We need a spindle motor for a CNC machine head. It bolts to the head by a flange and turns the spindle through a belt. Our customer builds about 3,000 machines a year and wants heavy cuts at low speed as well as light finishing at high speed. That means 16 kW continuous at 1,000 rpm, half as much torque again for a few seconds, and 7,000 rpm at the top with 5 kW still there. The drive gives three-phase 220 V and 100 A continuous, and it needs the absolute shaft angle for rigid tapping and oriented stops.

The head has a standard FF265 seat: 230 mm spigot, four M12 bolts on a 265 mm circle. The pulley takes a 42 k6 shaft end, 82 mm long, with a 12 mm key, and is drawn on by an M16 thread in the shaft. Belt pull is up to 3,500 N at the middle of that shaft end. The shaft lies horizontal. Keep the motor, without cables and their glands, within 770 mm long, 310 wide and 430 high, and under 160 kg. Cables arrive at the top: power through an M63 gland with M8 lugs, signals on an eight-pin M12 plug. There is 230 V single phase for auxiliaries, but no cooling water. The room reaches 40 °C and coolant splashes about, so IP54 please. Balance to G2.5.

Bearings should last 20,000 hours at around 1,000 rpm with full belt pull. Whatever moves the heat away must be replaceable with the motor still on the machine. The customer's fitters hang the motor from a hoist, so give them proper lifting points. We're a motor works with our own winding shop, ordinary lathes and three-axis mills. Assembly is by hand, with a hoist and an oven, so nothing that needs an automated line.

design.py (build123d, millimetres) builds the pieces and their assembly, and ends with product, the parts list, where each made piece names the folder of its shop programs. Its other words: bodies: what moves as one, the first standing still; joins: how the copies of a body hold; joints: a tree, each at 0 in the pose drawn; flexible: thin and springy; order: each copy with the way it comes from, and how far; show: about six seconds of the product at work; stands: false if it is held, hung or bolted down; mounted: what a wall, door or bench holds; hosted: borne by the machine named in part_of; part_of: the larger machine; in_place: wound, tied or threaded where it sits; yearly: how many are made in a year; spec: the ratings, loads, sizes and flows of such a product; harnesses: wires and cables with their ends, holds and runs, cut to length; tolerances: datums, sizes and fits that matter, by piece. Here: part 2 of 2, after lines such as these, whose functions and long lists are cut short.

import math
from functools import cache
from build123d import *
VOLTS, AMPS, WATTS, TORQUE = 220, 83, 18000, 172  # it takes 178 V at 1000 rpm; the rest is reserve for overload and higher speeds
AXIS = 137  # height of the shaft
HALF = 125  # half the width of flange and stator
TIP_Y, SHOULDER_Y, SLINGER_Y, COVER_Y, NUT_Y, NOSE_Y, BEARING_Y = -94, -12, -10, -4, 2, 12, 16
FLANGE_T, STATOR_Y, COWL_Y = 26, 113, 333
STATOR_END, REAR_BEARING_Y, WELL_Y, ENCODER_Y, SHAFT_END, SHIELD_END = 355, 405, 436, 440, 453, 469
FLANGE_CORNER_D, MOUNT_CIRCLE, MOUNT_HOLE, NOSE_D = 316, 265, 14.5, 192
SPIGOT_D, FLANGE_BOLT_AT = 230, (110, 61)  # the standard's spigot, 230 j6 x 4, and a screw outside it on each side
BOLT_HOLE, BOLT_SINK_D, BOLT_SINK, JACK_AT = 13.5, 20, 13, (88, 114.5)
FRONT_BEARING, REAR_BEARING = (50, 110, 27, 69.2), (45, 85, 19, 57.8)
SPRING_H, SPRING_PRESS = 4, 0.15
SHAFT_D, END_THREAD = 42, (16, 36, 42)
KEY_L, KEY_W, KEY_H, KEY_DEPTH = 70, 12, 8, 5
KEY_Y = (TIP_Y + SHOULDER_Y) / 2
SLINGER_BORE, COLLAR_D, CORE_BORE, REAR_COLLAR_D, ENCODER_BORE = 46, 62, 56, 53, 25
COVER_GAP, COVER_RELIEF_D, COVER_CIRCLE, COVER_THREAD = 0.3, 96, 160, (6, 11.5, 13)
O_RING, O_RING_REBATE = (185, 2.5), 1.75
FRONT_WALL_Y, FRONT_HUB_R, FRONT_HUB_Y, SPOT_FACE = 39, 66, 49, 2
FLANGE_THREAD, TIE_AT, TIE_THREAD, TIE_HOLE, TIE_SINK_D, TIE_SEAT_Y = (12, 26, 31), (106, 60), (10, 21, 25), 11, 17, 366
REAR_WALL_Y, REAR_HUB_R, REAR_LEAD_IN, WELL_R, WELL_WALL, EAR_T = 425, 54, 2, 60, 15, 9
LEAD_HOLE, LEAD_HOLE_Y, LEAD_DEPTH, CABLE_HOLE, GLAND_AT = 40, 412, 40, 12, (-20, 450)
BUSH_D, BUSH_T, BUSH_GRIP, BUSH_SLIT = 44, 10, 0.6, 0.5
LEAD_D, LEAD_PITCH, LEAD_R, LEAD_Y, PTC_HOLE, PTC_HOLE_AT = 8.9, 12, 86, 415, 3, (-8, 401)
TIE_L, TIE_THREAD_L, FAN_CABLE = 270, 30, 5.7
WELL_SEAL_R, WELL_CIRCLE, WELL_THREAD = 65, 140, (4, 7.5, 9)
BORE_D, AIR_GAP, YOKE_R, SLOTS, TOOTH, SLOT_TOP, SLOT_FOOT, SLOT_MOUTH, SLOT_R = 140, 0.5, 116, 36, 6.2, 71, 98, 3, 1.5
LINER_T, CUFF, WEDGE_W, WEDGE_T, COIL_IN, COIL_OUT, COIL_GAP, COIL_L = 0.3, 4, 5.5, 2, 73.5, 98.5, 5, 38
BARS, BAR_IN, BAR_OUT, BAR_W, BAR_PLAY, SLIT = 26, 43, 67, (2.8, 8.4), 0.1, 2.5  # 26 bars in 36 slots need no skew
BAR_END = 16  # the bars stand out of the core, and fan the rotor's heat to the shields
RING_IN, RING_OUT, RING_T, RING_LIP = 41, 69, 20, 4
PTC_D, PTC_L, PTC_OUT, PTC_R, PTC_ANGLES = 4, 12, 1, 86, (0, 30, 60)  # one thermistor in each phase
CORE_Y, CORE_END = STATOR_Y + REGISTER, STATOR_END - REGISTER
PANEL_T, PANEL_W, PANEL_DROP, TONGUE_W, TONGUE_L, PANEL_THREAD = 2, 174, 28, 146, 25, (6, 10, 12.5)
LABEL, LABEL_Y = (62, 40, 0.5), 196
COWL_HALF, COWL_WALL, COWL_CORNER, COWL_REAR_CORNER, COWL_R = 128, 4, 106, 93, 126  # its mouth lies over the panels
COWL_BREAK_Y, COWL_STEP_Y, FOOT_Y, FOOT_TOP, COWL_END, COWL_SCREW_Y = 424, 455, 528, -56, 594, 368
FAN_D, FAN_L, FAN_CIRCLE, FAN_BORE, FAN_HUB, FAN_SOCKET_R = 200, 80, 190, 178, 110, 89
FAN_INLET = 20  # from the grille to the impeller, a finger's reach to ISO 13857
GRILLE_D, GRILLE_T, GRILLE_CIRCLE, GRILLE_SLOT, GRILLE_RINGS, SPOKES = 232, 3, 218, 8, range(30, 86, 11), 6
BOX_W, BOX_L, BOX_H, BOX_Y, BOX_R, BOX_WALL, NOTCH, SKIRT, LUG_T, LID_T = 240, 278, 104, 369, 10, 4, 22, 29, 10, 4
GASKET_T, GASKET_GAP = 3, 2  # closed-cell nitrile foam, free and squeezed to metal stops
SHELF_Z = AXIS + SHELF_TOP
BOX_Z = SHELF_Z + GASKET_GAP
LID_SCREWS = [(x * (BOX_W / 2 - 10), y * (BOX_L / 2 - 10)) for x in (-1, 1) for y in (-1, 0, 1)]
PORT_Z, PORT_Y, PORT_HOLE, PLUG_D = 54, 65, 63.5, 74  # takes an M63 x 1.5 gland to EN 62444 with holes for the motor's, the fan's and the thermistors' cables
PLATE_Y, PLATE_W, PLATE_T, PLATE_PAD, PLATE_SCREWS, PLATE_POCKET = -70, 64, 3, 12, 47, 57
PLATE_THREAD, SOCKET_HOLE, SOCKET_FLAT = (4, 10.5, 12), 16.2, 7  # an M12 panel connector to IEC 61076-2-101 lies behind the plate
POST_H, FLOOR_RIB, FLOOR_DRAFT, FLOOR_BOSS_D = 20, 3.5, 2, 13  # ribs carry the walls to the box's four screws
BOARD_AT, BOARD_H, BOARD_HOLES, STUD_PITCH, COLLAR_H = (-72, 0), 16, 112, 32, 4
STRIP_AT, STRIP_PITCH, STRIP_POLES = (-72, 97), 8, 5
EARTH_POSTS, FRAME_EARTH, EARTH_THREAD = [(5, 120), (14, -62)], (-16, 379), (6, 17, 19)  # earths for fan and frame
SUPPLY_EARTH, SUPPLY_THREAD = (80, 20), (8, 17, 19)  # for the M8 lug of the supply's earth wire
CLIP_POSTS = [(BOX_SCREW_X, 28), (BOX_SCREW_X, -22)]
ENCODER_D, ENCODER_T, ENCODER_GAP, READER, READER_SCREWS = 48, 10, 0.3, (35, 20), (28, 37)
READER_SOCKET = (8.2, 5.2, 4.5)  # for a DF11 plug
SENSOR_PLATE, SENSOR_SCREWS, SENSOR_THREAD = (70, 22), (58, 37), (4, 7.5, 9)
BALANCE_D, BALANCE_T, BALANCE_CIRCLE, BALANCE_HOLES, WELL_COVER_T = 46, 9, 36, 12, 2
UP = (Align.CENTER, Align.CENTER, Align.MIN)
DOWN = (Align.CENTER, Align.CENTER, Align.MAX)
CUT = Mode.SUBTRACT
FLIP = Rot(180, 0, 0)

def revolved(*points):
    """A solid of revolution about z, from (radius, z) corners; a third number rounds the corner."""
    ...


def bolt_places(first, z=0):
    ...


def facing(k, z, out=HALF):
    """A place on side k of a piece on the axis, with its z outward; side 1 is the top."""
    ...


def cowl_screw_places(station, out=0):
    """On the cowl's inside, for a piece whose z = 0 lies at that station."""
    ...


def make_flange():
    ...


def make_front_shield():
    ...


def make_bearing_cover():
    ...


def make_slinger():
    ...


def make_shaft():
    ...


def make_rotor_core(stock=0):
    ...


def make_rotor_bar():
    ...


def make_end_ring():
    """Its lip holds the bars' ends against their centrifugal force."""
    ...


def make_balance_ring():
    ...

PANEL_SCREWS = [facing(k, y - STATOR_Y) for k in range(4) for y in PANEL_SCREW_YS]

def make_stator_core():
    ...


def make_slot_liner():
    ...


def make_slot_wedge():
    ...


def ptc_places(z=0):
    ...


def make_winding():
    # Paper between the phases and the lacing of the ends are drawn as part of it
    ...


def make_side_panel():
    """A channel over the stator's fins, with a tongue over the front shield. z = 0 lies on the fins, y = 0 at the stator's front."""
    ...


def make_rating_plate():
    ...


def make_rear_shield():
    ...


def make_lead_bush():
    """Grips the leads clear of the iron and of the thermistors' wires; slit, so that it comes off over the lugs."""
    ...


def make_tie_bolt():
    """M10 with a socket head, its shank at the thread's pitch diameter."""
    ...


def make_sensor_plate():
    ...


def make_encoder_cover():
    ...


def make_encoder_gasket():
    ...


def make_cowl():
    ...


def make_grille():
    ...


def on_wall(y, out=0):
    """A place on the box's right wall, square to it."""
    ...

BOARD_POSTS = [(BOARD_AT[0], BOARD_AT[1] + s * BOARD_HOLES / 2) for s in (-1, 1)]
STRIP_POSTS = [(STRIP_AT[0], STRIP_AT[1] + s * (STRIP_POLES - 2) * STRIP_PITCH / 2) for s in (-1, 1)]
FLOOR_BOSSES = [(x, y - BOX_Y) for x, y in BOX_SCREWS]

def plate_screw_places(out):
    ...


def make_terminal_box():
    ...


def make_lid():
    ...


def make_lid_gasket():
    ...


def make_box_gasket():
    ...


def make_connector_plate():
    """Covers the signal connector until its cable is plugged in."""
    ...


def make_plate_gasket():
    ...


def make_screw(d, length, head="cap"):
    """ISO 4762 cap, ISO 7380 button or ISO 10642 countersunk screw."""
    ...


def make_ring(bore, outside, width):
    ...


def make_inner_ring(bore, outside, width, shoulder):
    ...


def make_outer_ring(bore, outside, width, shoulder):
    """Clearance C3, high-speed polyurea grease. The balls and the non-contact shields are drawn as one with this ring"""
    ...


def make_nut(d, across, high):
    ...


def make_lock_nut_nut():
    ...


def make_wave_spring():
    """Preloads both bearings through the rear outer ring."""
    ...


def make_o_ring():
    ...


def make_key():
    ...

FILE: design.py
def make_reader():
    with BuildPart() as reader:
        with Locations((0, ENCODER_D / 2 + ENCODER_GAP)):
            Box(*READER, ENCODER_T, align=(Align.CENTER, Align.MIN, Align.MIN))
        fillet(reader.edges().filter_by(Axis.Z), 1.5)
        with Locations((0, READER_SCREWS[1], ENCODER_T)), GridLocations(READER_SCREWS[0], 0, 2, 1):
            CounterBoreHole(1.7, 2.9, 3.2)
        with Locations(Pos(0, ENCODER_D / 2 + ENCODER_GAP + READER[1], ENCODER_T / 2) * Rot(-90, 0, 0)):
            Box(*READER_SOCKET, align=DOWN, mode=CUT)
    return reader.part


def make_thermistor():
    with BuildPart() as thermistor:
        Cylinder(PTC_D / 2, PTC_L, align=DOWN)
        fillet(thermistor.edges().filter_by(GeomType.CIRCLE), 0.5)
    return thermistor.part


def make_fan_frame():
    """z = 0 is its inlet, on the grille; it blows forward, so that encoder and rear bearing get the coolest air."""
    with BuildPart() as frame:
        Cylinder(FAN_BORE / 2 + 3, FAN_L, align=DOWN)
        with Locations((0, 0, 0), (0, 0, 8 - FAN_L)):
            Cylinder(FAN_D / 2, 8, align=DOWN)
        Hole(FAN_BORE / 2)
        with Locations((0, 0, -FAN_L)):
            Cylinder(FAN_HUB / 2 - 4, 10, align=UP)
            for turn in (0, 90):
                Box(FAN_BORE + 2, 6, 8, rotation=(0, 0, turn), align=UP)
            Cylinder(15, FAN_L - FAN_INLET - 8, align=UP)
        with Locations((0, -FAN_SOCKET_R, -FAN_L)):  # the sunk M12 connector
            Cylinder(10.8, 12, align=UP)
            for bore, outside in ((12, 19), (3, 8.2)):
                add(make_ring(bore, outside, 10), mode=CUT)
        with PolarLocations(FAN_CIRCLE / 2, 4):
            Cylinder(2.5, 8, align=DOWN, mode=CUT)
    return frame.part


def make_fan_impeller():
    length = FAN_L - FAN_INLET - 14
    with BuildPart() as impeller:
        with Locations((0, 0, -FAN_INLET - length / 2)):
            with PolarLocations(FAN_BORE / 4 + 10, 7):
                Box(FAN_BORE / 2 - 20, 64, 2, rotation=(42, 0, 0))
            Cylinder(FAN_BORE / 2 - 1.5, length, mode=Mode.INTERSECT)
            Cone(FAN_HUB / 2, FAN_HUB / 2 - 20, length)
        with Locations((0, 0, -FAN_INLET - 7.9)):
            Cylinder(15.05, FAN_L, align=DOWN, mode=CUT)
    return impeller.part


def make_gland():
    with BuildPart() as gland:
        add(make_nut(6, 15, 3.5))
        Cylinder(6, 8, align=DOWN)
        Cylinder(6, 6, align=UP)
        add(revolved((0, 5.5), (8.35, 5.5), (8.35, 16), (6, 22), (0, 22)))
        Hole(FAN_CABLE / 2)
    return gland.part


def make_port_plug():
    with BuildPart() as plug:
        Cylinder(PLUG_D / 2, 4, align=UP)
        chamfer(plug.edges().group_by(Axis.Z)[-1], 1)
        Cylinder(63 / 2, 12, align=DOWN)
        with Locations((0, 0, 4)):
            Box(4, 44, 2, rotation=(0, 0, 45), align=DOWN, mode=CUT)
        with Locations((0, 0, -2)):
            Cylinder(28, 10, align=DOWN, mode=CUT)
    return plug.part


def make_terminal_board():
    with BuildPart() as board:
        Box(32, BOARD_HOLES + 16, BOARD_H, align=UP)
        fillet(board.edges().filter_by(Axis.Z), 4)
        with GridLocations(0, STUD_PITCH, 1, 2):  # barriers
            Box(32, 3, BOARD_H + 18, align=UP)
        with Locations((0, 0, BOARD_H)):
            with GridLocations(0, BOARD_HOLES, 1, 2):
                CounterBoreHole(2.75, 5, BOARD_H - 8)
            with GridLocations(0, STUD_PITCH, 1, 3):
                Hole(4, 10)
    return board.part


def make_stud():
    with BuildPart() as stud:
        Cylinder(4, 10, align=DOWN)
        Cylinder(9, COLLAR_H, align=UP)
        Cylinder(4, COLLAR_H + 20, align=UP)
    return stud.part


# Terminal strip for the thermistors and the fan's supply
STRIP_L = STRIP_POLES * STRIP_PITCH - 1  # length
STRIP_W = 16.5  # width, along the wires
STRIP_H = 13  # height
STRIP_HOLE = 2.7  # fixing hole between poles
STRIP_TUBE = 4.4  # brass tube diameter
STRIP_BORE = 2.8  # wire hole
STRIP_SCREW = 2.5  # clamp screw thread
STRIP_HEAD = 4.0  # clamp screw's head, slotted, held in its shaft
STRIP_SY = 4.2  # screws from the middle, along the wires


def make_strip_housing():
    mid = 1.2 + STRIP_TUBE / 2
    with BuildPart() as housing:
        with BuildSketch():
            Rectangle(STRIP_L - 2, STRIP_HOLE + 2.4)  # the web that joins the poles
        extrude(amount=2.5)
        with GridLocations(STRIP_PITCH, 1, STRIP_POLES, 1):
            Box(STRIP_PITCH - 1, STRIP_W, mid + STRIP_TUBE / 2 + 0.8, align=(Align.CENTER, Align.CENTER, Align.MIN))
            with Locations((0, -STRIP_SY), (0, STRIP_SY)):
                Cylinder(STRIP_HEAD / 2 + 1.05, STRIP_H, align=(Align.CENTER, Align.CENTER, Align.MIN))
        with GridLocations(STRIP_PITCH, 1, STRIP_POLES - 1, 1):
            Cylinder(STRIP_HOLE / 2, 3 * STRIP_H, mode=Mode.SUBTRACT)  # for the fixing screws, whose heads sit between the towers
        with GridLocations(STRIP_PITCH, 1, STRIP_POLES, 1):
            with Locations(Location((0, 0, mid), (90, 0, 0))):
                Cylinder(STRIP_TUBE / 2 + 0.03, STRIP_W + 1, mode=Mode.SUBTRACT)
            with Locations((0, -STRIP_SY, mid), (0, STRIP_SY, mid)):
                Cylinder(STRIP_SCREW / 2 + 0.5, STRIP_H, align=(Align.CENTER, Align.CENTER, Align.MIN), mode=Mode.SUBTRACT)
            with Locations((0, -STRIP_SY, mid + STRIP_TUBE / 2), (0, STRIP_SY, mid + STRIP_TUBE / 2)):
                Cylinder(STRIP_HEAD / 2 + 0.25, STRIP_H, align=(Align.CENTER, Align.CENTER, Align.MIN), mode=Mode.SUBTRACT)  # room for the head to come down
    return housing.part


def make_strip_tubes():
    with BuildPart() as tubes:
        with GridLocations(STRIP_PITCH, 1, STRIP_POLES, 1):
            with Locations(Location((0, 0, 1.2 + STRIP_TUBE / 2), (90, 0, 0))):
                Cylinder(STRIP_TUBE / 2, STRIP_W - 4)
                Cylinder(STRIP_BORE / 2, STRIP_W, mode=Mode.SUBTRACT)
            with Locations((0, -STRIP_SY, 1.2 + STRIP_TUBE / 2), (0, STRIP_SY, 1.2 + STRIP_TUBE / 2)):
                Cylinder(STRIP_SCREW / 2 + 0.03, STRIP_H, align=(Align.CENTER, Align.CENTER, Align.MIN), mode=Mode.SUBTRACT)
    return tubes.part


def make_strip_screws():
    tip = 1.2 + STRIP_TUBE / 2 + STRIP_BORE / 2
    with BuildPart() as screws:
        with GridLocations(STRIP_PITCH, 1, STRIP_POLES, 1):
            with Locations((0, -STRIP_SY, tip), (0, STRIP_SY, tip)):
                Cylinder(STRIP_SCREW / 2, STRIP_H - 1.5 - tip, align=(Align.CENTER, Align.CENTER, Align.MIN))
            with Locations((0, -STRIP_SY, STRIP_H - 1.5), (0, STRIP_SY, STRIP_H - 1.5)):
                Cylinder(STRIP_HEAD / 2, 0.7 * STRIP_SCREW, align=(Align.CENTER, Align.CENTER, Align.MAX))
                Box(STRIP_HEAD + 1, 0.8, 1.8, mode=Mode.SUBTRACT)
    return screws.part


# Signal connector with pins, M12 A-coded to IEC 61076-2-101
SOCKET_PINS, SOCKET_PIN_CIRCLE, SOCKET_PIN_D, SOCKET_PIN_L = 8, 5.5, 0.8, 6.5
SOCKET_MATE, SOCKET_CUP, SOCKET_FACE = 12, 8.2, 13  # thread for the cable's plug, its bore, and its end above the seat
SOCKET_THREAD, SOCKET_TAIL, SOCKET_HEX, SOCKET_HEX_T = 16, 10, 19, 3  # thread in the wall; flange and nut


def make_socket_shell():
    with BuildPart() as shell:
        Cylinder(SOCKET_THREAD / 2, SOCKET_TAIL, align=DOWN)
        split(bisect_by=Plane.YZ.offset(SOCKET_FLAT), keep=Keep.BOTTOM)
        add(make_nut(SOCKET_CUP, SOCKET_HEX, SOCKET_HEX_T))
        Cylinder(SOCKET_MATE / 2, SOCKET_FACE, align=UP)
        chamfer(shell.faces().sort_by(Axis.Z)[-1].edges(), 0.4)
        Hole(SOCKET_CUP / 2)
    return shell.part


def make_socket_insert():
    with BuildPart() as insert:
        with Locations((0, 0, SOCKET_HEX_T)):
            Cylinder(SOCKET_CUP / 2 - 0.03, SOCKET_HEX_T + SOCKET_TAIL, align=DOWN)
            add(make_socket_contacts(), mode=CUT)
    return insert.part


def make_socket_contacts():
    with BuildPart() as contacts:
        with Locations((0, 0), *PolarLocations(SOCKET_PIN_CIRCLE / 2, SOCKET_PINS - 1, 90 + 180 / (SOCKET_PINS - 1))):
            Cylinder(SOCKET_PIN_D / 2, 2 * SOCKET_PIN_L)
    return contacts.part


# Nylon P-clip for the encoder's cable
CLIP_D, CLIP_W, CLIP_T, CLIP_HOLE = 5, 10, 1.2, 4.4
CLIP_REACH, CLIP_END = 10.5, 15.5  # from the cable to the screw, and to the legs' end


def make_clip():
    with BuildPart() as clip:
        with BuildSketch(Plane.XZ):
            Rectangle(CLIP_END, 2 * CLIP_T, align=(Align.MIN, Align.MIN))
            with Locations((0, CLIP_D / 2 + CLIP_T)):
                Circle(CLIP_D / 2 + CLIP_T)
                Circle(CLIP_D / 2, mode=CUT)
        extrude(amount=CLIP_W / 2, both=True)
        fillet(clip.edges().filter_by(Axis.Z).group_by(Axis.X)[-1], 0.4 * CLIP_W)
        with Locations((CLIP_REACH, 0)):
            Hole(CLIP_HOLE / 2)
    return clip.part


# ---------------------------------------------------------------- assembly

def at(y):
    """A station on the motor's axis."""
    return Plane((0, y, AXIS), x_dir=(-1, 0, 0), z_dir=(0, 1, 0)).location


def side(k, y=STATOR_Y):
    """A place on a side of the stator; side 0 is the top."""
    return Pos(0, y, AXIS) * Rot(0, 90 * k, 0) * Pos(0, 0, HALF)


def in_box(x, y, z=BOX_WALL + POST_H):
    return Pos(x, BOX_Y + y, BOX_Z + z)


SQUEEZE = (GASKET_GAP - GASKET_T) / 2
BOX = in_box(0, 0, 0)
STUDS = [in_box(BOARD_AT[0], BOARD_AT[1] + k * STUD_PITCH) * Pos(0, 0, BOARD_H) for k in (-1, 0, 1)]
SOCKET = BOX * on_wall(PLATE_Y)
STRIP_PLACE = in_box(*STRIP_AT) * Rot(0, 0, 90)
CLIPS = [in_box(*p) * Rot(0, 0, 180) * Pos(-CLIP_REACH, 0) for p in CLIP_POSTS]
COIL_END = CORE_END + COIL_GAP + COIL_L
LUG, WASHER, SPRING_WASHER = 1, 1.6, 0.5  # thickness of a ring terminal, a plain washer and a wave washer
EARTHS = [*[in_box(*p) * Pos(0, 0, LUG) for p in EARTH_POSTS], Pos(*FRAME_EARTH, SHELF_Z + LUG)]

if __name__ == "__main__":
    liner, wedge, panel, stud, bolt = make_slot_liner(), make_slot_wedge(), make_side_panel(), make_stud(), make_tie_bolt()
    bar, end_ring = make_rotor_bar(), make_end_ring()
    assembly = Compound(children=[
        at(STATOR_Y) * make_stator_core(),  # Stator core-1
        *[at(CORE_Y - CUFF) * p * liner for p in PolarLocations(0, SLOTS)],  # Slot liner
        *[at(CORE_Y - CUFF) * p * wedge for p in PolarLocations(SLOT_TOP, SLOTS)],  # Slot wedge
        at(CORE_Y) * make_winding(),  # Winding-1
        *[at(COIL_END + PTC_OUT) * p * make_thermistor() for p in ptc_places()],  # Thermistor
        at(0) * make_flange(),  # Flange-1
        at(FLANGE_T) * make_front_shield(),  # Front shield-1
        at(COVER_Y) * make_bearing_cover(),  # Bearing cover-1
        at(NOSE_Y - (COVER_GAP + O_RING_REBATE) / 2) * make_o_ring(),  # O-ring-1
        at(STATOR_END) * make_rear_shield(),  # Rear shield-1
        at(0) * make_shaft(),  # Shaft-1
        at(0) * facing(0, KEY_Y, SHAFT_D / 2 - KEY_DEPTH) * make_key(),  # Key-1
        at(SLINGER_Y) * make_slinger(),  # Slinger-1
        at(CORE_Y) * make_rotor_core(),  # Rotor core-1
        *[at(CORE_Y - BAR_END) * p * bar for p in PolarLocations(0, BARS)],  # Rotor bar
        *[p * end_ring for p in (at(CORE_Y - BAR_END + RING_LIP) * FLIP, at(CORE_END + BAR_END - RING_LIP))],  # End ring
        at(BEARING_Y) * FLIP * make_lock_nut_nut(),  # Lock nut-1
        at(BEARING_Y) * make_inner_ring(*FRONT_BEARING),  # Front bearing inner-1
        at(BEARING_Y) * make_outer_ring(*FRONT_BEARING),  # Front bearing outer-1
        at(REAR_BEARING_Y) * make_inner_ring(*REAR_BEARING),  # Rear bearing inner-1
        at(REAR_BEARING_Y) * make_outer_ring(*REAR_BEARING),  # Rear bearing outer-1
        at(REAR_BEARING_Y + REAR_BEARING[2] - SPRING_PRESS) * make_wave_spring(),  # Wave spring-1
        *[at(BOLT_SINK) * p * FLIP * make_screw(12, 35) for p in bolt_places(FLANGE_BOLT_AT)],  # Flange screw
        *[at(TIE_SEAT_Y) * p * bolt for p in bolt_places(TIE_AT)],  # Tie bolt
        *[at(FRONT_WALL_Y - SPOT_FACE) * p * make_screw(6, 35) for p in PolarLocations(COVER_CIRCLE / 2, 4, 45)],  # Cover screw
        *[side(k) * panel for k in range(4)],  # Side panel
        *[at(STATOR_Y) * p * Pos(0, 0, PANEL_T) * make_screw(6, 10, "button") for p in PANEL_SCREWS],  # Panel screw
        side(0, LABEL_Y) * Pos(0, 0, PANEL_T) * make_rating_plate(),  # Rating plate-1
        at(ENCODER_Y) * make_ring(ENCODER_BORE, ENCODER_D, ENCODER_T),  # Encoder ring-1
        at(ENCODER_Y) * make_reader(),  # Encoder head-1
        at(WELL_Y) * Pos(0, READER_SCREWS[1]) * make_sensor_plate(),  # Sensor plate-1
        *[at(ENCODER_Y + ENCODER_T - 3.2) * Pos(s * READER_SCREWS[0] / 2, READER_SCREWS[1]) * make_screw(3, 10) for s in (-1, 1)],  # Head screw
        *[at(ENCODER_Y) * Pos(s * SENSOR_SCREWS[0] / 2, SENSOR_SCREWS[1]) * make_screw(4, 10) for s in (-1, 1)],  # Sensor plate screw
        at(ENCODER_Y + ENCODER_T) * make_balance_ring(),  # Balance ring-1
        at(ENCODER_Y + ENCODER_T + BALANCE_T) * make_ring(6.4, 12, WASHER),  # End washer-1
        at(ENCODER_Y + ENCODER_T + BALANCE_T + WASHER) * make_screw(6, 20),  # End screw-1
        at(SHIELD_END - GASKET_GAP + SQUEEZE) * make_encoder_gasket(),  # Encoder gasket-1
        at(SHIELD_END) * make_encoder_cover(),  # Encoder cover-1
        *[at(SHIELD_END + WELL_COVER_T) * p * make_screw(4, 8) for p in PolarLocations(WELL_CIRCLE / 2, 4, 45)],  # Encoder cover screw
        at(COWL_Y) * make_cowl(),  # Cowl-1
        *[at(0) * p * make_screw(10, 16, "button") for p in cowl_screw_places(0, COWL_WALL)],  # Cowl screw
        at(COWL_END) * make_grille(),  # Grille-1
        at(COWL_END) * make_fan_frame(),  # Fan frame-1
        at(COWL_END) * make_fan_impeller(),  # Fan impeller-1
        *[at(COWL_END + GRILLE_T) * p * make_screw(5, 10, "button") for p in [*PolarLocations(FAN_CIRCLE / 2, 4), *PolarLocations(GRILLE_CIRCLE / 2, 4, 45)]],  # Grille screw
        Pos(*GLAND_AT, SHELF_Z) * Rot(0, 0, 90) * make_gland(),  # Gland-1
        Pos(0, LEAD_HOLE_Y, SHELF_Z - BUSH_T) * make_lead_bush(),  # Lead bush-1
        in_box(0, 0, -GASKET_GAP + SQUEEZE) * make_box_gasket(),  # Box gasket-1
        BOX * make_terminal_box(),  # Terminal box-1
        *[in_box(*p) * make_ring(6.4, 12, WASHER) for p in FLOOR_BOSSES],  # Box washer
        *[in_box(*p) * Pos(0, 0, WASHER) * make_screw(6, 40) for p in FLOOR_BOSSES],  # Box screw
        in_box(*BOARD_AT) * make_terminal_board(),  # Terminal board-1
        *[p * stud for p in STUDS],  # Terminal stud
        *[p * Pos(0, 0, COLLAR_H + LUG) * make_ring(8.4, 16, SPRING_WASHER) for p in STUDS],  # Stud washer
        *[p * Pos(0, 0, COLLAR_H + LUG + SPRING_WASHER) * make_nut(8, 13, 6.8) for p in STUDS],  # Stud nut
        *[in_box(*p) * Pos(0, 0, 8) * make_screw(5, 20) for p in BOARD_POSTS],  # Board screw
        STRIP_PLACE * make_strip_housing(),  # Strip housing-1
        STRIP_PLACE * make_strip_tubes(),  # Strip tubes-1
        STRIP_PLACE * make_strip_screws(),  # Strip clamp screws-1
        *[in_box(*p) * Pos(0, 0, 6.4) * make_screw(2.5, 12) for p in STRIP_POSTS],  # Strip screw
        *[p * make_ring(6.4, 12, SPRING_WASHER) for p in EARTHS],  # Earth washer
        *[p * Pos(0, 0, SPRING_WASHER) * make_screw(6, 16) for p in EARTHS],  # Earth screw
        in_box(*SUPPLY_EARTH) * make_ring(8.4, 16, SPRING_WASHER),  # Supply earth washer-1
        in_box(*SUPPLY_EARTH) * Pos(0, 0, SPRING_WASHER) * make_screw(8, 16),  # Supply earth screw-1
        *[p * make_clip() for p in CLIPS],  # Cable clip
        *[in_box(*p) * Pos(0, 0, 2 * CLIP_T) * make_screw(4, 10, "button") for p in CLIP_POSTS],  # Clip screw
        SOCKET * make_socket_shell(),  # Socket shell-1
        SOCKET * make_socket_insert(),  # Socket insert-1
        SOCKET * Pos(0, 0, SOCKET_HEX_T) * make_socket_contacts(),  # Socket contacts-1
        SOCKET * Pos(0, 0, -BOX_WALL - SOCKET_HEX_T) * make_nut(SOCKET_THREAD, SOCKET_HEX, SOCKET_HEX_T),  # Socket nut-1
        BOX * on_wall(PORT_Y) * make_port_plug(),  # Port plug-1
        BOX * on_wall(PORT_Y, -BOX_WALL - 6) * Rot(0, 0, 90) * make_nut(63, 70, 6),  # Port nut-1
        BOX * on_wall(PLATE_Y, PLATE_PAD + SQUEEZE) * make_plate_gasket(),  # Plate gasket-1
        BOX * on_wall(PLATE_Y, PLATE_PAD + GASKET_GAP) * make_connector_plate(),  # Connector plate-1
        *[BOX * p * make_screw(4, 12, "button") for p in plate_screw_places(GASKET_GAP + PLATE_T)],  # Plate screw
        in_box(0, 0, BOX_H + SQUEEZE) * make_lid_gasket(),  # Lid gasket-1
        in_box(0, 0, BOX_H + GASKET_GAP) * make_lid(),  # Lid-1
        *[in_box(*p, BOX_H + GASKET_GAP + LID_T) * make_screw(5, 16, "countersunk") for p in LID_SCREWS],  # Lid screw
    ])


def made(name, material, finish):
    return {name: {"folder": name.lower().replace(" ", "_"), "material": material, "finish": finish}}


def bought(name, material, finish, grams, *threads):
    """Threads: male, diameter, pitch, from, to."""
    return {"bought": name, "material": material, "finish": finish, "grams": grams,
            "threads": [dict(zip(("male", "d", "pitch", "from", "to"), t)) for t in threads]}


def copies(name, count):
    return [f"{name}-{k + 1}" for k in range(count)]


def put(what, way, travel):
    return {"put": [what] if isinstance(what, str) else what, "from": way, "travel": travel}


def outward(place):
    return list(place.z_axis.direction)


BLACK, FRONT, REAR, ABOVE = "#303032 paint", [0, -1, 0], [0, 1, 0], [0, 0, 1]
RIGHT = outward(on_wall(0))
LEFT = [-v for v in RIGHT]
ENCODER = "magnetic encoder ring and sensor head, bore 25, serial absolute, 5 V, 15000 rpm, to 120 C"
FAN = "round diagonal EC fan 200 x 80, 230 V 170 W, 1100 m3/h free, 520 Pa at 500 m3/h, IP55, with thermal protector and M12 power connector"
BOARD = "motor terminal board, 3 studs M8, 100 A 690 V"
STRIP = "terminal strip, 5 poles, 2.5 mm2, 450 V, 24 A"
CONNECTOR = "circular connector M12 A, male, 8 pins, panel, front mount with flat, potted screened lead, 30 V, 2 A"
CLAMPS = [(p.position.X, p.position.Y) for p in GridLocations(STRIP_PITCH, 2 * STRIP_SY, STRIP_POLES, 2)]

# Screws that are locked, by the piece that has their thread
LOCKED = {"Shaft-1": ["End screw-1"], "Bearing cover-1": copies("Cover screw", 4), "Front shield-1": copies("Flange screw", 4) + copies("Tie bolt", 4),
          "Stator core-1": copies("Panel screw", 8), "Sensor plate-1": copies("Head screw", 2), "Terminal box-1": copies("Board screw", 2) + copies("Strip screw", 2) + copies("Clip screw", 2),
          "Rear shield-1": copies("Sensor plate screw", 2) + copies("Encoder cover screw", 4) + copies("Box screw", 4) + copies("Cowl screw", 3),
          "Fan frame-1": copies("Grille screw", 4), "Cowl-1": copies("Grille screw", 8)[4:]}

# Wiring
# The machine's drive limits the current and trips on the thermistors; the fan's supply is fused in the machine
# The leads leave the coil's end face along the axis, and are drawn up their hole as the rear shield goes on
PHASES = [("U", "brown", 145), ("V", "black", 110), ("W", "grey", 86)]
SIGNALS = [("+5V", "red", 0.15), ("0V", "blue", 0.15), ("DATA+", "green", 0.02), ("DATA-", "yellow", 0.02), ("CLOCK+", "white", 0.02), ("CLOCK-", "brown", 0.02)]
FAN_CORES = [("L", "brown", 1.4), ("N", "blue", 1.4), ("PE", "green-yellow", 0)]
HEAD_Y, BUSH_Z = ENCODER_Y + ENCODER_T / 2, SHELF_Z - BUSH_T / 2


def point(place, *local):
    return [round(v, 2) for v in (place * Pos(*local)).position]


def wire_end(on, by, where, out, **more):
    return {"on": on, "by": by, "at": list(where), "out": out, **more}


def strip_end(pole):
    """Two ferrules, in this pole from the strip's middle and in the next."""
    return wire_end("Strip tubes-1", "ferrule", point(STRIP_PLACE, (pole + 0.5) * STRIP_PITCH, -STRIP_W / 2, 1.2 + STRIP_TUBE / 2), [1, 0, 0], row=REAR, pitch=STRIP_PITCH, after="Box screw-4")


def phase_lead(k, net, colour, length):
    x, ring = (1 - k) * LEAD_PITCH, point(STUDS[k], 0, 0, COLLAR_H)
    return {"name": f"Lead {net}", "after": "Thermistor-3",
            "ends": {"coil": wire_end("Winding-1", "lead", [x, COIL_END, AXIS + LEAD_R], [0, 0.96, 0.28]),
                     "stud": wire_end(f"Terminal stud-{k + 1}", "ring M8", ring, [1, 0, 0], row=ABOVE, after="Box screw-4")},
            "holds": {"bush": {"by": "Lead bush-1", "at": [x, LEAD_Y, BUSH_Z], "along": ABOVE, "after": "Lead bush-1"}},
            "runs": [["coil", 57, "bush", length, "stud"]],
            "wires": [[net, "coil.1", "stud.1", f"25 mm2 {colour} silicone", AMPS]]}


SIGNAL_HARNESS = {
    "name": "Encoder", "after": "Box screw-4",
    "ends": {"head": wire_end("Encoder head-1", "DF11 2x3", [0, HEAD_Y, AXIS + ENCODER_D / 2 + ENCODER_GAP + READER[1]], ABOVE, row=[1, 0, 0]),
             "socket": wire_end("Socket insert-1", "lead", point(SOCKET, 0, 0, -SOCKET_TAIL), LEFT)},
    "holds": {f"clip{k + 1}": {"by": f"Cable clip-{k + 1}", "at": point(p, 0, 0, CLIP_D / 2 + CLIP_T), "along": FRONT} for k, p in enumerate(CLIPS)},
    "runs": [["head", 180, [0, HEAD_Y, SHELF_Z], "clip1", 50, "clip2", 95, "socket"]],
    "cables": [{"kind": "6x0.14 screened cable", "d": 5, "from": "head", "to": "socket", "cores": [[net, str(k + 1), str(k + 1), colour, amps] for k, (net, colour, amps) in enumerate(SIGNALS)]}]}
LACES = [at(COIL_END + 1.2) * p * Pos(-2, 12) * Rot(-90, 0, 0) for p in ptc_places()[1:]]
PTC_HARNESS = {  # the three in series; their wires are laced to the coil's end and varnished with it
    "name": "Thermistors", "after": "Thermistor-3",
    "ends": {**{f"ptc{k + 1}": wire_end(f"Thermistor-{k + 1}", "lead", point(at(COIL_END + PTC_OUT) * p), REAR, row=[1, 0, 0]) for k, p in enumerate(ptc_places())}, "strip": strip_end(-2)},
    "holds": {**{f"lace{k + 1}": {"by": "glue", "on": "Winding-1", "at": point(p), "along": outward(p)} for k, p in enumerate(LACES)},
              "bush": {"by": "Lead bush-1", "at": [*PTC_HOLE_AT, BUSH_Z], "along": ABOVE, "after": "Lead bush-1"}},
    "runs": [["ptc1", 65, "lace1"], ["ptc2", 25, "lace1"], ["lace1", 50, "lace2"], ["ptc3", 25, "lace2"],
             {"via": ["lace2", 65, "bush", 100, point(BOX, -30, 60, 32), "strip"], "cover": "sleeve"}],
    "wires": [[f"PTC{k + 1}", start, end, "AWG26 black PTFE", 0.01]
              for k, (start, end) in enumerate([("strip.1", "ptc1.1"), ("ptc1.2", "ptc2.1"), ("ptc2.2", "ptc3.1"), ("ptc3.2", "strip.2")])]}
FAN_HARNESS = {  # through the gland before the cowl goes on; it lies round the encoder's well, so that the fan draws out and unplugs
    "name": "Fan", "after": "Box screw-4",
    "ends": {"fan": wire_end("Fan frame-1", "M12 power 3", [0, COWL_END - FAN_L, AXIS - FAN_SOCKET_R], FRONT, row=[1, 0, 0], after="@fan unit"),
             "jacket": {"by": "strip", "at": [GLAND_AT[0], GLAND_AT[1] + 26, SHELF_Z + 49], "along": REAR},
             "strip": strip_end(1),
             "earth": wire_end("Terminal box-1", "ring M6", point(in_box(*EARTH_POSTS[0])), FRONT, row=ABOVE)},
    "holds": {"gland": {"by": "Gland-1", "at": [*GLAND_AT, SHELF_Z + 12], "along": ABOVE}},
    "runs": [["fan", 325, [-WELL_R - 2 * WELL_WALL, GLAND_AT[1], AXIS], "gland", 54, "jacket"], ["jacket", 55, "strip"], ["jacket", 100, "earth"]],
    "cables": [{"kind": "3x0.75 silicone cable", "d": FAN_CABLE, "from": "fan", "to": "jacket", "cores": [[net, str(k + 1), str(k + 1), colour, amps] for k, (net, colour, amps) in enumerate(FAN_CORES)]}],
    "wires": [*[[net, f"jacket.{k + 1}", f"strip.{k + 1}", f"0.75 mm2 {colour}", amps] for k, (net, colour, amps) in enumerate(FAN_CORES[:2])],
              ["PE", "jacket.3", "earth.1", "0.75 mm2 green-yellow"]]}
EARTH_STRAP = {
    "name": "Frame earth", "after": "Box screw-4",
    "ends": {"frame": wire_end("Rear shield-1", "ring M6", [*FRAME_EARTH, SHELF_Z], [1, 0, 0], row=ABOVE),
             "box": wire_end("Terminal box-1", "ring M6", point(in_box(*EARTH_POSTS[1])), REAR, row=ABOVE)},
    "runs": [["frame", 114, point(BOX, 16, 10, 22), point(BOX, 16, -14, 42), "box"]],
    "wires": [["PE", "frame.1", "box.1", "16 mm2 green-yellow silicone"]]}

product = {
    "name": "CNC spindle motor, 18 kW",
    "yearly": 3000,
    "part_of": "CNC machine head",
    "stands": False,
    "mounted": ["Flange-1"],
    "pieces": {
        **made("Flange", "cast iron", "bright steel"),
        **made("Front shield", "cast iron", BLACK),
        **made("Bearing cover", "cast iron", BLACK),
        **made("Rear shield", "cast iron", BLACK),
        **made("Stator core", "electrical steel M400-50A", BLACK),
        **made("Slot liner", "aramid paper", "#e8dfc2 plastic"),
        **made("Slot wedge", "GPO-3 laminate", "#a63a2a plastic"),
        **made("Winding", "copper winding", "copper"),
        **made("Shaft", "alloy steel 42CrMo4", "bright steel"),
        **made("Slinger", "steel C45", "bright steel"),
        **made("Rotor core", "electrical steel M400-50A", "steel"),
        **made("Rotor bar", "copper ETP", "copper"),
        **made("End ring", "copper CuCr1Zr", "copper"),
        **made("Balance ring", "steel C45", "blackened steel"),
        **made("Tie bolt", "bolt steel 23MnB4", "blackened steel"),
        **made("Side panel", "steel DC01", BLACK),
        **made("Rating plate", "aluminium 5052-H32", "aluminium"),
        **made("Sensor plate", "mild steel S235", "zinc steel"),
        **made("Encoder cover", "aluminium 5052-H32", "aluminium"),
        **made("Cowl", "aluminium A380", BLACK),
        **made("Grille", "mild steel S235", BLACK),
        **made("Terminal box", "aluminium A380", BLACK),
        **made("Lid", "aluminium A380", BLACK),
        **made("Connector plate", "aluminium 5052-H32", "grey paint"),
        **made("Lead bush", "silicone", "#a63a2a rubber"),
        **made("Encoder gasket", "foam", "black rubber"),
        **made("Box gasket", "foam", "black rubber"),
        **made("Lid gasket", "foam", "black rubber"),
        **made("Plate gasket", "foam", "black rubber"),
        **{f"Front bearing {ring}": {"bought": "BEARING 6310"} for ring in ("inner", "outer")},
        **{f"Rear bearing {ring}": {"bought": "BEARING 6209"} for ring in ("inner", "outer")},
        "Lock nut": bought("precision lock nut M50 x 1.5, 70 x 14, radial screws", "alloy steel 42CrMo4", "blackened steel", 195, (False, 50, 1.5, [0, 0, 0], [0, 0, 14])),
        "Wave spring": {**bought("wave spring washer for bearing 6209, 84.5 x 72 x 0.8, free height 8.5, 240 N", "spring steel", "bright steel", 10), "flexible": True},
        "Key": bought("parallel key DIN6885 A 12 x 8 x 70, steel C45", "steel C45", "bright steel", 50),
        "Thermistor": bought("PTC thermistor 150 C with leads, one of a triplet to DIN 44082", "epoxy", "black plastic", 1),
        "Encoder ring": bought(ENCODER, "mild steel S235", "blackened steel", 100),
        "Encoder head": bought(ENCODER, "pa6", "green plastic", 25),
        "Fan frame": bought(FAN, "die-cast aluminium", "black paint", 1300, *[(False, 5, 0.8, [*p.position], [*(p.position - (0, 0, 8))]) for p in PolarLocations(FAN_CIRCLE / 2, 4)]),
        "Fan impeller": bought(FAN, "pa66", "black plastic", 800),
        "Terminal board": bought(BOARD, "bakelite", "#5a3a24 plastic", 100),
        "Terminal stud": bought(BOARD, "brass", "brass", 22, (True, 8, 1.25, [0, 0, COLLAR_H], [0, 0, COLLAR_H + 20])),
        "Strip housing": bought(STRIP, "pa6", "white plastic", 4.4),
        "Strip tubes": bought(STRIP, "brass", "brass", 4.8, *[(False, 2.5, 0.45, [x, y, 4.8], [x, y, 5.4]) for x, y in CLAMPS]),
        "Strip clamp screws": bought(STRIP, "zinc steel", "zinc steel", 1.9, *[(True, 2.5, 0.45, [x, y, 4.8], [x, y, 9.75]) for x, y in CLAMPS]),
        "Socket shell": {**bought(CONNECTOR, "brass, nickel plated", "nickel", 18, (True, SOCKET_THREAD, 1.5, [0, 0, -SOCKET_TAIL], [0, 0, 0]),
                                  (True, SOCKET_MATE, 1, [0, 0, SOCKET_HEX_T], [0, 0, SOCKET_FACE])), "hosted": True},  # M12 screws into the plug of the machine's cable
        "Socket insert": bought(CONNECTOR, "pa66", "black plastic", 1),
        "Socket contacts": bought(CONNECTOR, "brass, gold plated", "gold", 0.5),
        "Socket nut": bought(CONNECTOR, "brass, nickel plated", "nickel", 2.8, (False, SOCKET_THREAD, 1.5, [0, 0, 0], [0, 0, SOCKET_HEX_T])),
        "Cable clip": {**bought("nylon P-clip 5 mm, 10 wide, M4, black", "pa6", "black plastic", 0.6), "flexible": True},
        "Port plug": bought("blanking plug M63 x 1.5 with sealing ring, IP68", "brass", "nickel", 240, (True, 63, 1.5, [0, 0, -12], [0, 0, 0])),
        "Port nut": bought("gland lock nut M63 x 1.5", "brass", "nickel", 55, (False, 63, 1.5, [0, 0, 0], [0, 0, 6])),
        "Cowl screw": {"bought": "ISO7380 M10x16", "finish": "zinc steel"},
        **{name: {"bought": size, "finish": "blackened steel"} for name, size in {
            "Flange screw": "ISO4762 M12x35", "Cover screw": "ISO4762 M6x35", "Panel screw": "ISO7380 M6x10",
            "Plate screw": "ISO7380 M4x12", "Lid screw": "ISO10642 M5x16", "Grille screw": "ISO7380 M5x10"}.items()},
        **{name: {"bought": size} for name, size in {
            "Head screw": "ISO4762 M3x10", "Sensor plate screw": "ISO4762 M4x10", "End washer": "ISO7089 M6", "End screw": "ISO4762 M6x20",
            "Encoder cover screw": "ISO4762 M4x8", "O-ring": "ORING 185x2.5", "Gland": "GLAND M12", "Box washer": "ISO7089 M6", "Box screw": "ISO4762 M6x40",
            "Stud washer": "DIN137 M8", "Stud nut": "ISO4032 M8", "Board screw": "ISO4762 M5x20", "Strip screw": "ISO4762 M2.5x12",
            "Earth washer": "DIN137 M6", "Earth screw": "ISO4762 M6x16", "Supply earth washer": "DIN137 M8", "Supply earth screw": "ISO4762 M8x16",
            "Clip screw": "ISO7380 M4x10"}.items()},
    },
    "tolerances": {  # limits on the sizes as drawn, which make the shaft end 42 k6 and the bearing seats k5
        "Shaft": {"features": [{"at": [0, SHAFT_D / 2, KEY_Y], "size": "js6"},
                               *[{"at": [0, bore / 2, y + width / 2], "size": [-0.008, 0.003]}
                                 for (bore, _, width, _), y in ((FRONT_BEARING, BEARING_Y), (REAR_BEARING, REAR_BEARING_Y))]]},
    },
    "bodies": {
        "frame": ["Stator core-1"],
        "rotor": ["Shaft-1", "Key-1", "Slinger-1", "Rotor core-1", *copies("Rotor bar", BARS), *copies("End ring", 2), "Lock nut-1", "Front bearing inner-1", "Rear bearing inner-1",
                  "Encoder ring-1", "Balance ring-1", "End washer-1", "End screw-1"],
        "impeller": ["Fan impeller-1"],
    },
    "joins": [
        *[[bar, ring, "solder"] for bar in copies("Rotor bar", BARS) for ring in copies("End ring", 2)],
        *[[bar, "Rotor core-1", "glue"] for bar in copies("Rotor bar", BARS)],  # the impregnating resin fills their play
        *[[name, "Shaft-1", "press"] for name in ("Rotor core-1", "Slinger-1", "Front bearing inner-1", "Rear bearing inner-1", "Key-1")],
        # The impregnating varnish bonds core, insulation, winding and thermistors
        *[[name, "Stator core-1", "glue"] for name in copies("Slot liner", SLOTS) + copies("Slot wedge", SLOTS)],
        *[[name, "Winding-1", "glue"] for name in copies("Slot liner", SLOTS) + copies("Thermistor", 3)],
        *[[screw, part, "glue"] for part, screws in LOCKED.items() for screw in screws],  # thread-locking compound, which a key undoes
        ["Lead bush-1", "Rear shield-1", "press"],
        ["Rating plate-1", "Side panel-1", "glue"],
        ["Socket contacts-1", "Socket insert-1", "press"], ["Socket insert-1", "Socket shell-1", "glue"],  # pinned and potted by its maker
    ],
    "joints": [
        {"name": "spindle", "type": "hinge", "on": "frame", "moves": "rotor", "at": [0, BEARING_Y, AXIS], "axis": REAR},
        {"name": "fan", "type": "hinge", "on": "frame", "moves": "impeller", "at": [0, COWL_END - FAN_L / 2, AXIS], "axis": REAR},
    ],
    "order": [
        {"put": ["Stator core-1"]},
        put(copies("Slot liner", SLOTS), REAR, 250),
        {"put": ["Winding-1"], "in_place": "wound"},
        put(copies("Slot wedge", SLOTS), REAR, 290),
        put(copies("Thermistor", 3), REAR, 15),
        {"group": "rotor", "steps": [
            {"put": ["Shaft-1"]},
            {"group": "rotor pack", "steps": [{"put": ["Rotor core-1"]}, put(copies("Rotor bar", BARS), REAR, 260), put("End ring-1", FRONT, 20), put("End ring-2", REAR, 20)]},
            put("@rotor pack", REAR, 380),
            put(["Rear bearing inner-1", "Rear bearing outer-1"], REAR, 55),
            {"group": "front end", "steps": [{"put": ["Front shield-1"]}, put(["Front bearing inner-1", "Front bearing outer-1"], FRONT, 35)]},
            put("@front end", FRONT, 215),
            put("Lock nut-1", FRONT, 115),
            {"group": "cover", "steps": [{"put": ["Bearing cover-1"]}, put("O-ring-1", REAR, 10)]},
            put("@cover", FRONT, 115),
            put(copies("Cover screw", 4), REAR, 40),
            put("Slinger-1", FRONT, 100)]},
        put("@rotor", FRONT, 390),
        {"group": "rear end", "steps": [{"put": ["Rear shield-1"]}, put("Wave spring-1", FRONT, 80)]},
        put("@rear end", REAR, 110),
        put(copies("Tie bolt", 4), REAR, 350),
        put("Flange-1", FRONT, 125),
        put(copies("Flange screw", 4), FRONT, 50),
        put("Key-1", [-1, 0, 0], 10),
        *[put(name, outward(side(k)), 35) for k, name in enumerate(copies("Side panel", 4))],
        *[put(name, outward(at(0) * p), 15) for name, p in zip(copies("Panel screw", 8), PANEL_SCREWS)],
        {"group": "sensor", "steps": [{"put": ["Sensor plate-1"]}, put("Encoder head-1", REAR, 15), put(copies("Head screw", 2), REAR, 15)]},
        put("Encoder ring-1", REAR, 30),
        put("@sensor", REAR, 35),
        put(copies("Sensor plate screw", 2), REAR, 35),
        put("Balance ring-1", REAR, 20),
        put("End washer-1", REAR, 15),

        put("End screw-1", REAR, 25),
        put("Gland-1", ABOVE, 12),
        put("Lead bush-1", ABOVE, 15),
        put("Box gasket-1", ABOVE, 25),
        {"group": "box", "steps": [
            {"put": ["Terminal box-1"]},
            put(["Terminal board-1", *copies("Terminal stud", 3)], ABOVE, 100),
            put(copies("Board screw", 2), ABOVE, 100),
            put(["Strip housing-1", "Strip tubes-1", "Strip clamp screws-1"], ABOVE, 100),
            put(copies("Strip screw", 2), ABOVE, 100),
            put(["Socket shell-1", "Socket insert-1", "Socket contacts-1"], RIGHT, 30),
            put("Socket nut-1", LEFT, 22),
            put("Port plug-1", RIGHT, 20),
            put("Port nut-1", LEFT, 15)]},
        put("@box", ABOVE, 30),
        put(copies("Box washer", 4), ABOVE, 10),
        put(copies("Box screw", 4), ABOVE, 45),
        put(copies("Cable clip", 2), ABOVE, 15),
        put(copies("Clip screw", 2), ABOVE, 15),
        put("Encoder gasket-1", REAR, 10),
        put("Encoder cover-1", REAR, 10),
        put(copies("Encoder cover screw", 4), REAR, 15),
        put("Cowl-1", REAR, 180),
        *[put(name, outward(at(0) * p), 25) for name, p in zip(copies("Cowl screw", 3), cowl_screw_places(0))],
        {"group": "fan unit", "steps": [{"put": ["Fan frame-1", "Fan impeller-1"]}, put("Grille-1", REAR, 10), put(copies("Grille screw", 4), REAR, 15)]},
        put("@fan unit", REAR, 90),
        put(copies("Grille screw", 8)[4:], REAR, 15),
        *[put(copies(name, 3), ABOVE, 30) for name in ("Stud washer", "Stud nut")],
        *[put(copies(name, 3), ABOVE, 20) for name in ("Earth washer", "Earth screw")],
        put("Supply earth washer-1", ABOVE, 20),
        put("Supply earth screw-1", ABOVE, 20),
        put("Plate gasket-1", RIGHT, 10),
        put("Connector plate-1", RIGHT, 10),
        put(copies("Plate screw", 4), RIGHT, 15),
        put("Lid gasket-1", ABOVE, 10),
        put("Lid-1", ABOVE, 15),
        put(copies("Lid screw", 6), ABOVE, 20),
        put("Rating plate-1", ABOVE, 10),
    ],
    "harnesses": [*[phase_lead(k, *phase) for k, phase in enumerate(PHASES)], SIGNAL_HARNESS, PTC_HARNESS, FAN_HARNESS, EARTH_STRAP],
    "spec": {
        "size": [276, 694, 386], "grams": 143000, "volts": VOLTS, "watts": WATTS, "ip": 54,  # watts at the shaft; it draws about 21 kW
        "mates": [["Shaft-1", f"keyed shaft {SHAFT_D}"], ["Shaft-1", "M16"], ["Flange-1", f"PCD {MOUNT_CIRCLE}"],
                  ["Flange-1", "IEC 132 B5 motor", [0, 0, AXIS], REAR], ["Socket shell-1", "M12 male"]],
        "loads": [{"joint": "spindle", "newton_metres": TORQUE}, {"on": "Shaft-1", "newtons": 4000, "way": [0, 0, -1], "at": [0, KEY_Y, AXIS]}],
        "flows": [{"of": "air", "bar": 0.005, "in": [30, COWL_END - 8, AXIS + 60], "out": [HALF - 3, STATOR_Y + 5, AXIS + 44.5], "bore": 5}],
    },
    "show": [{"move": {"fan": 720}, "seconds": 1, "steady": True}, {"move": {"spindle": 1440, "fan": 2880}, "seconds": 3, "steady": True},
             {"move": {"spindle": 1080, "fan": 4320}, "seconds": 2}],
}
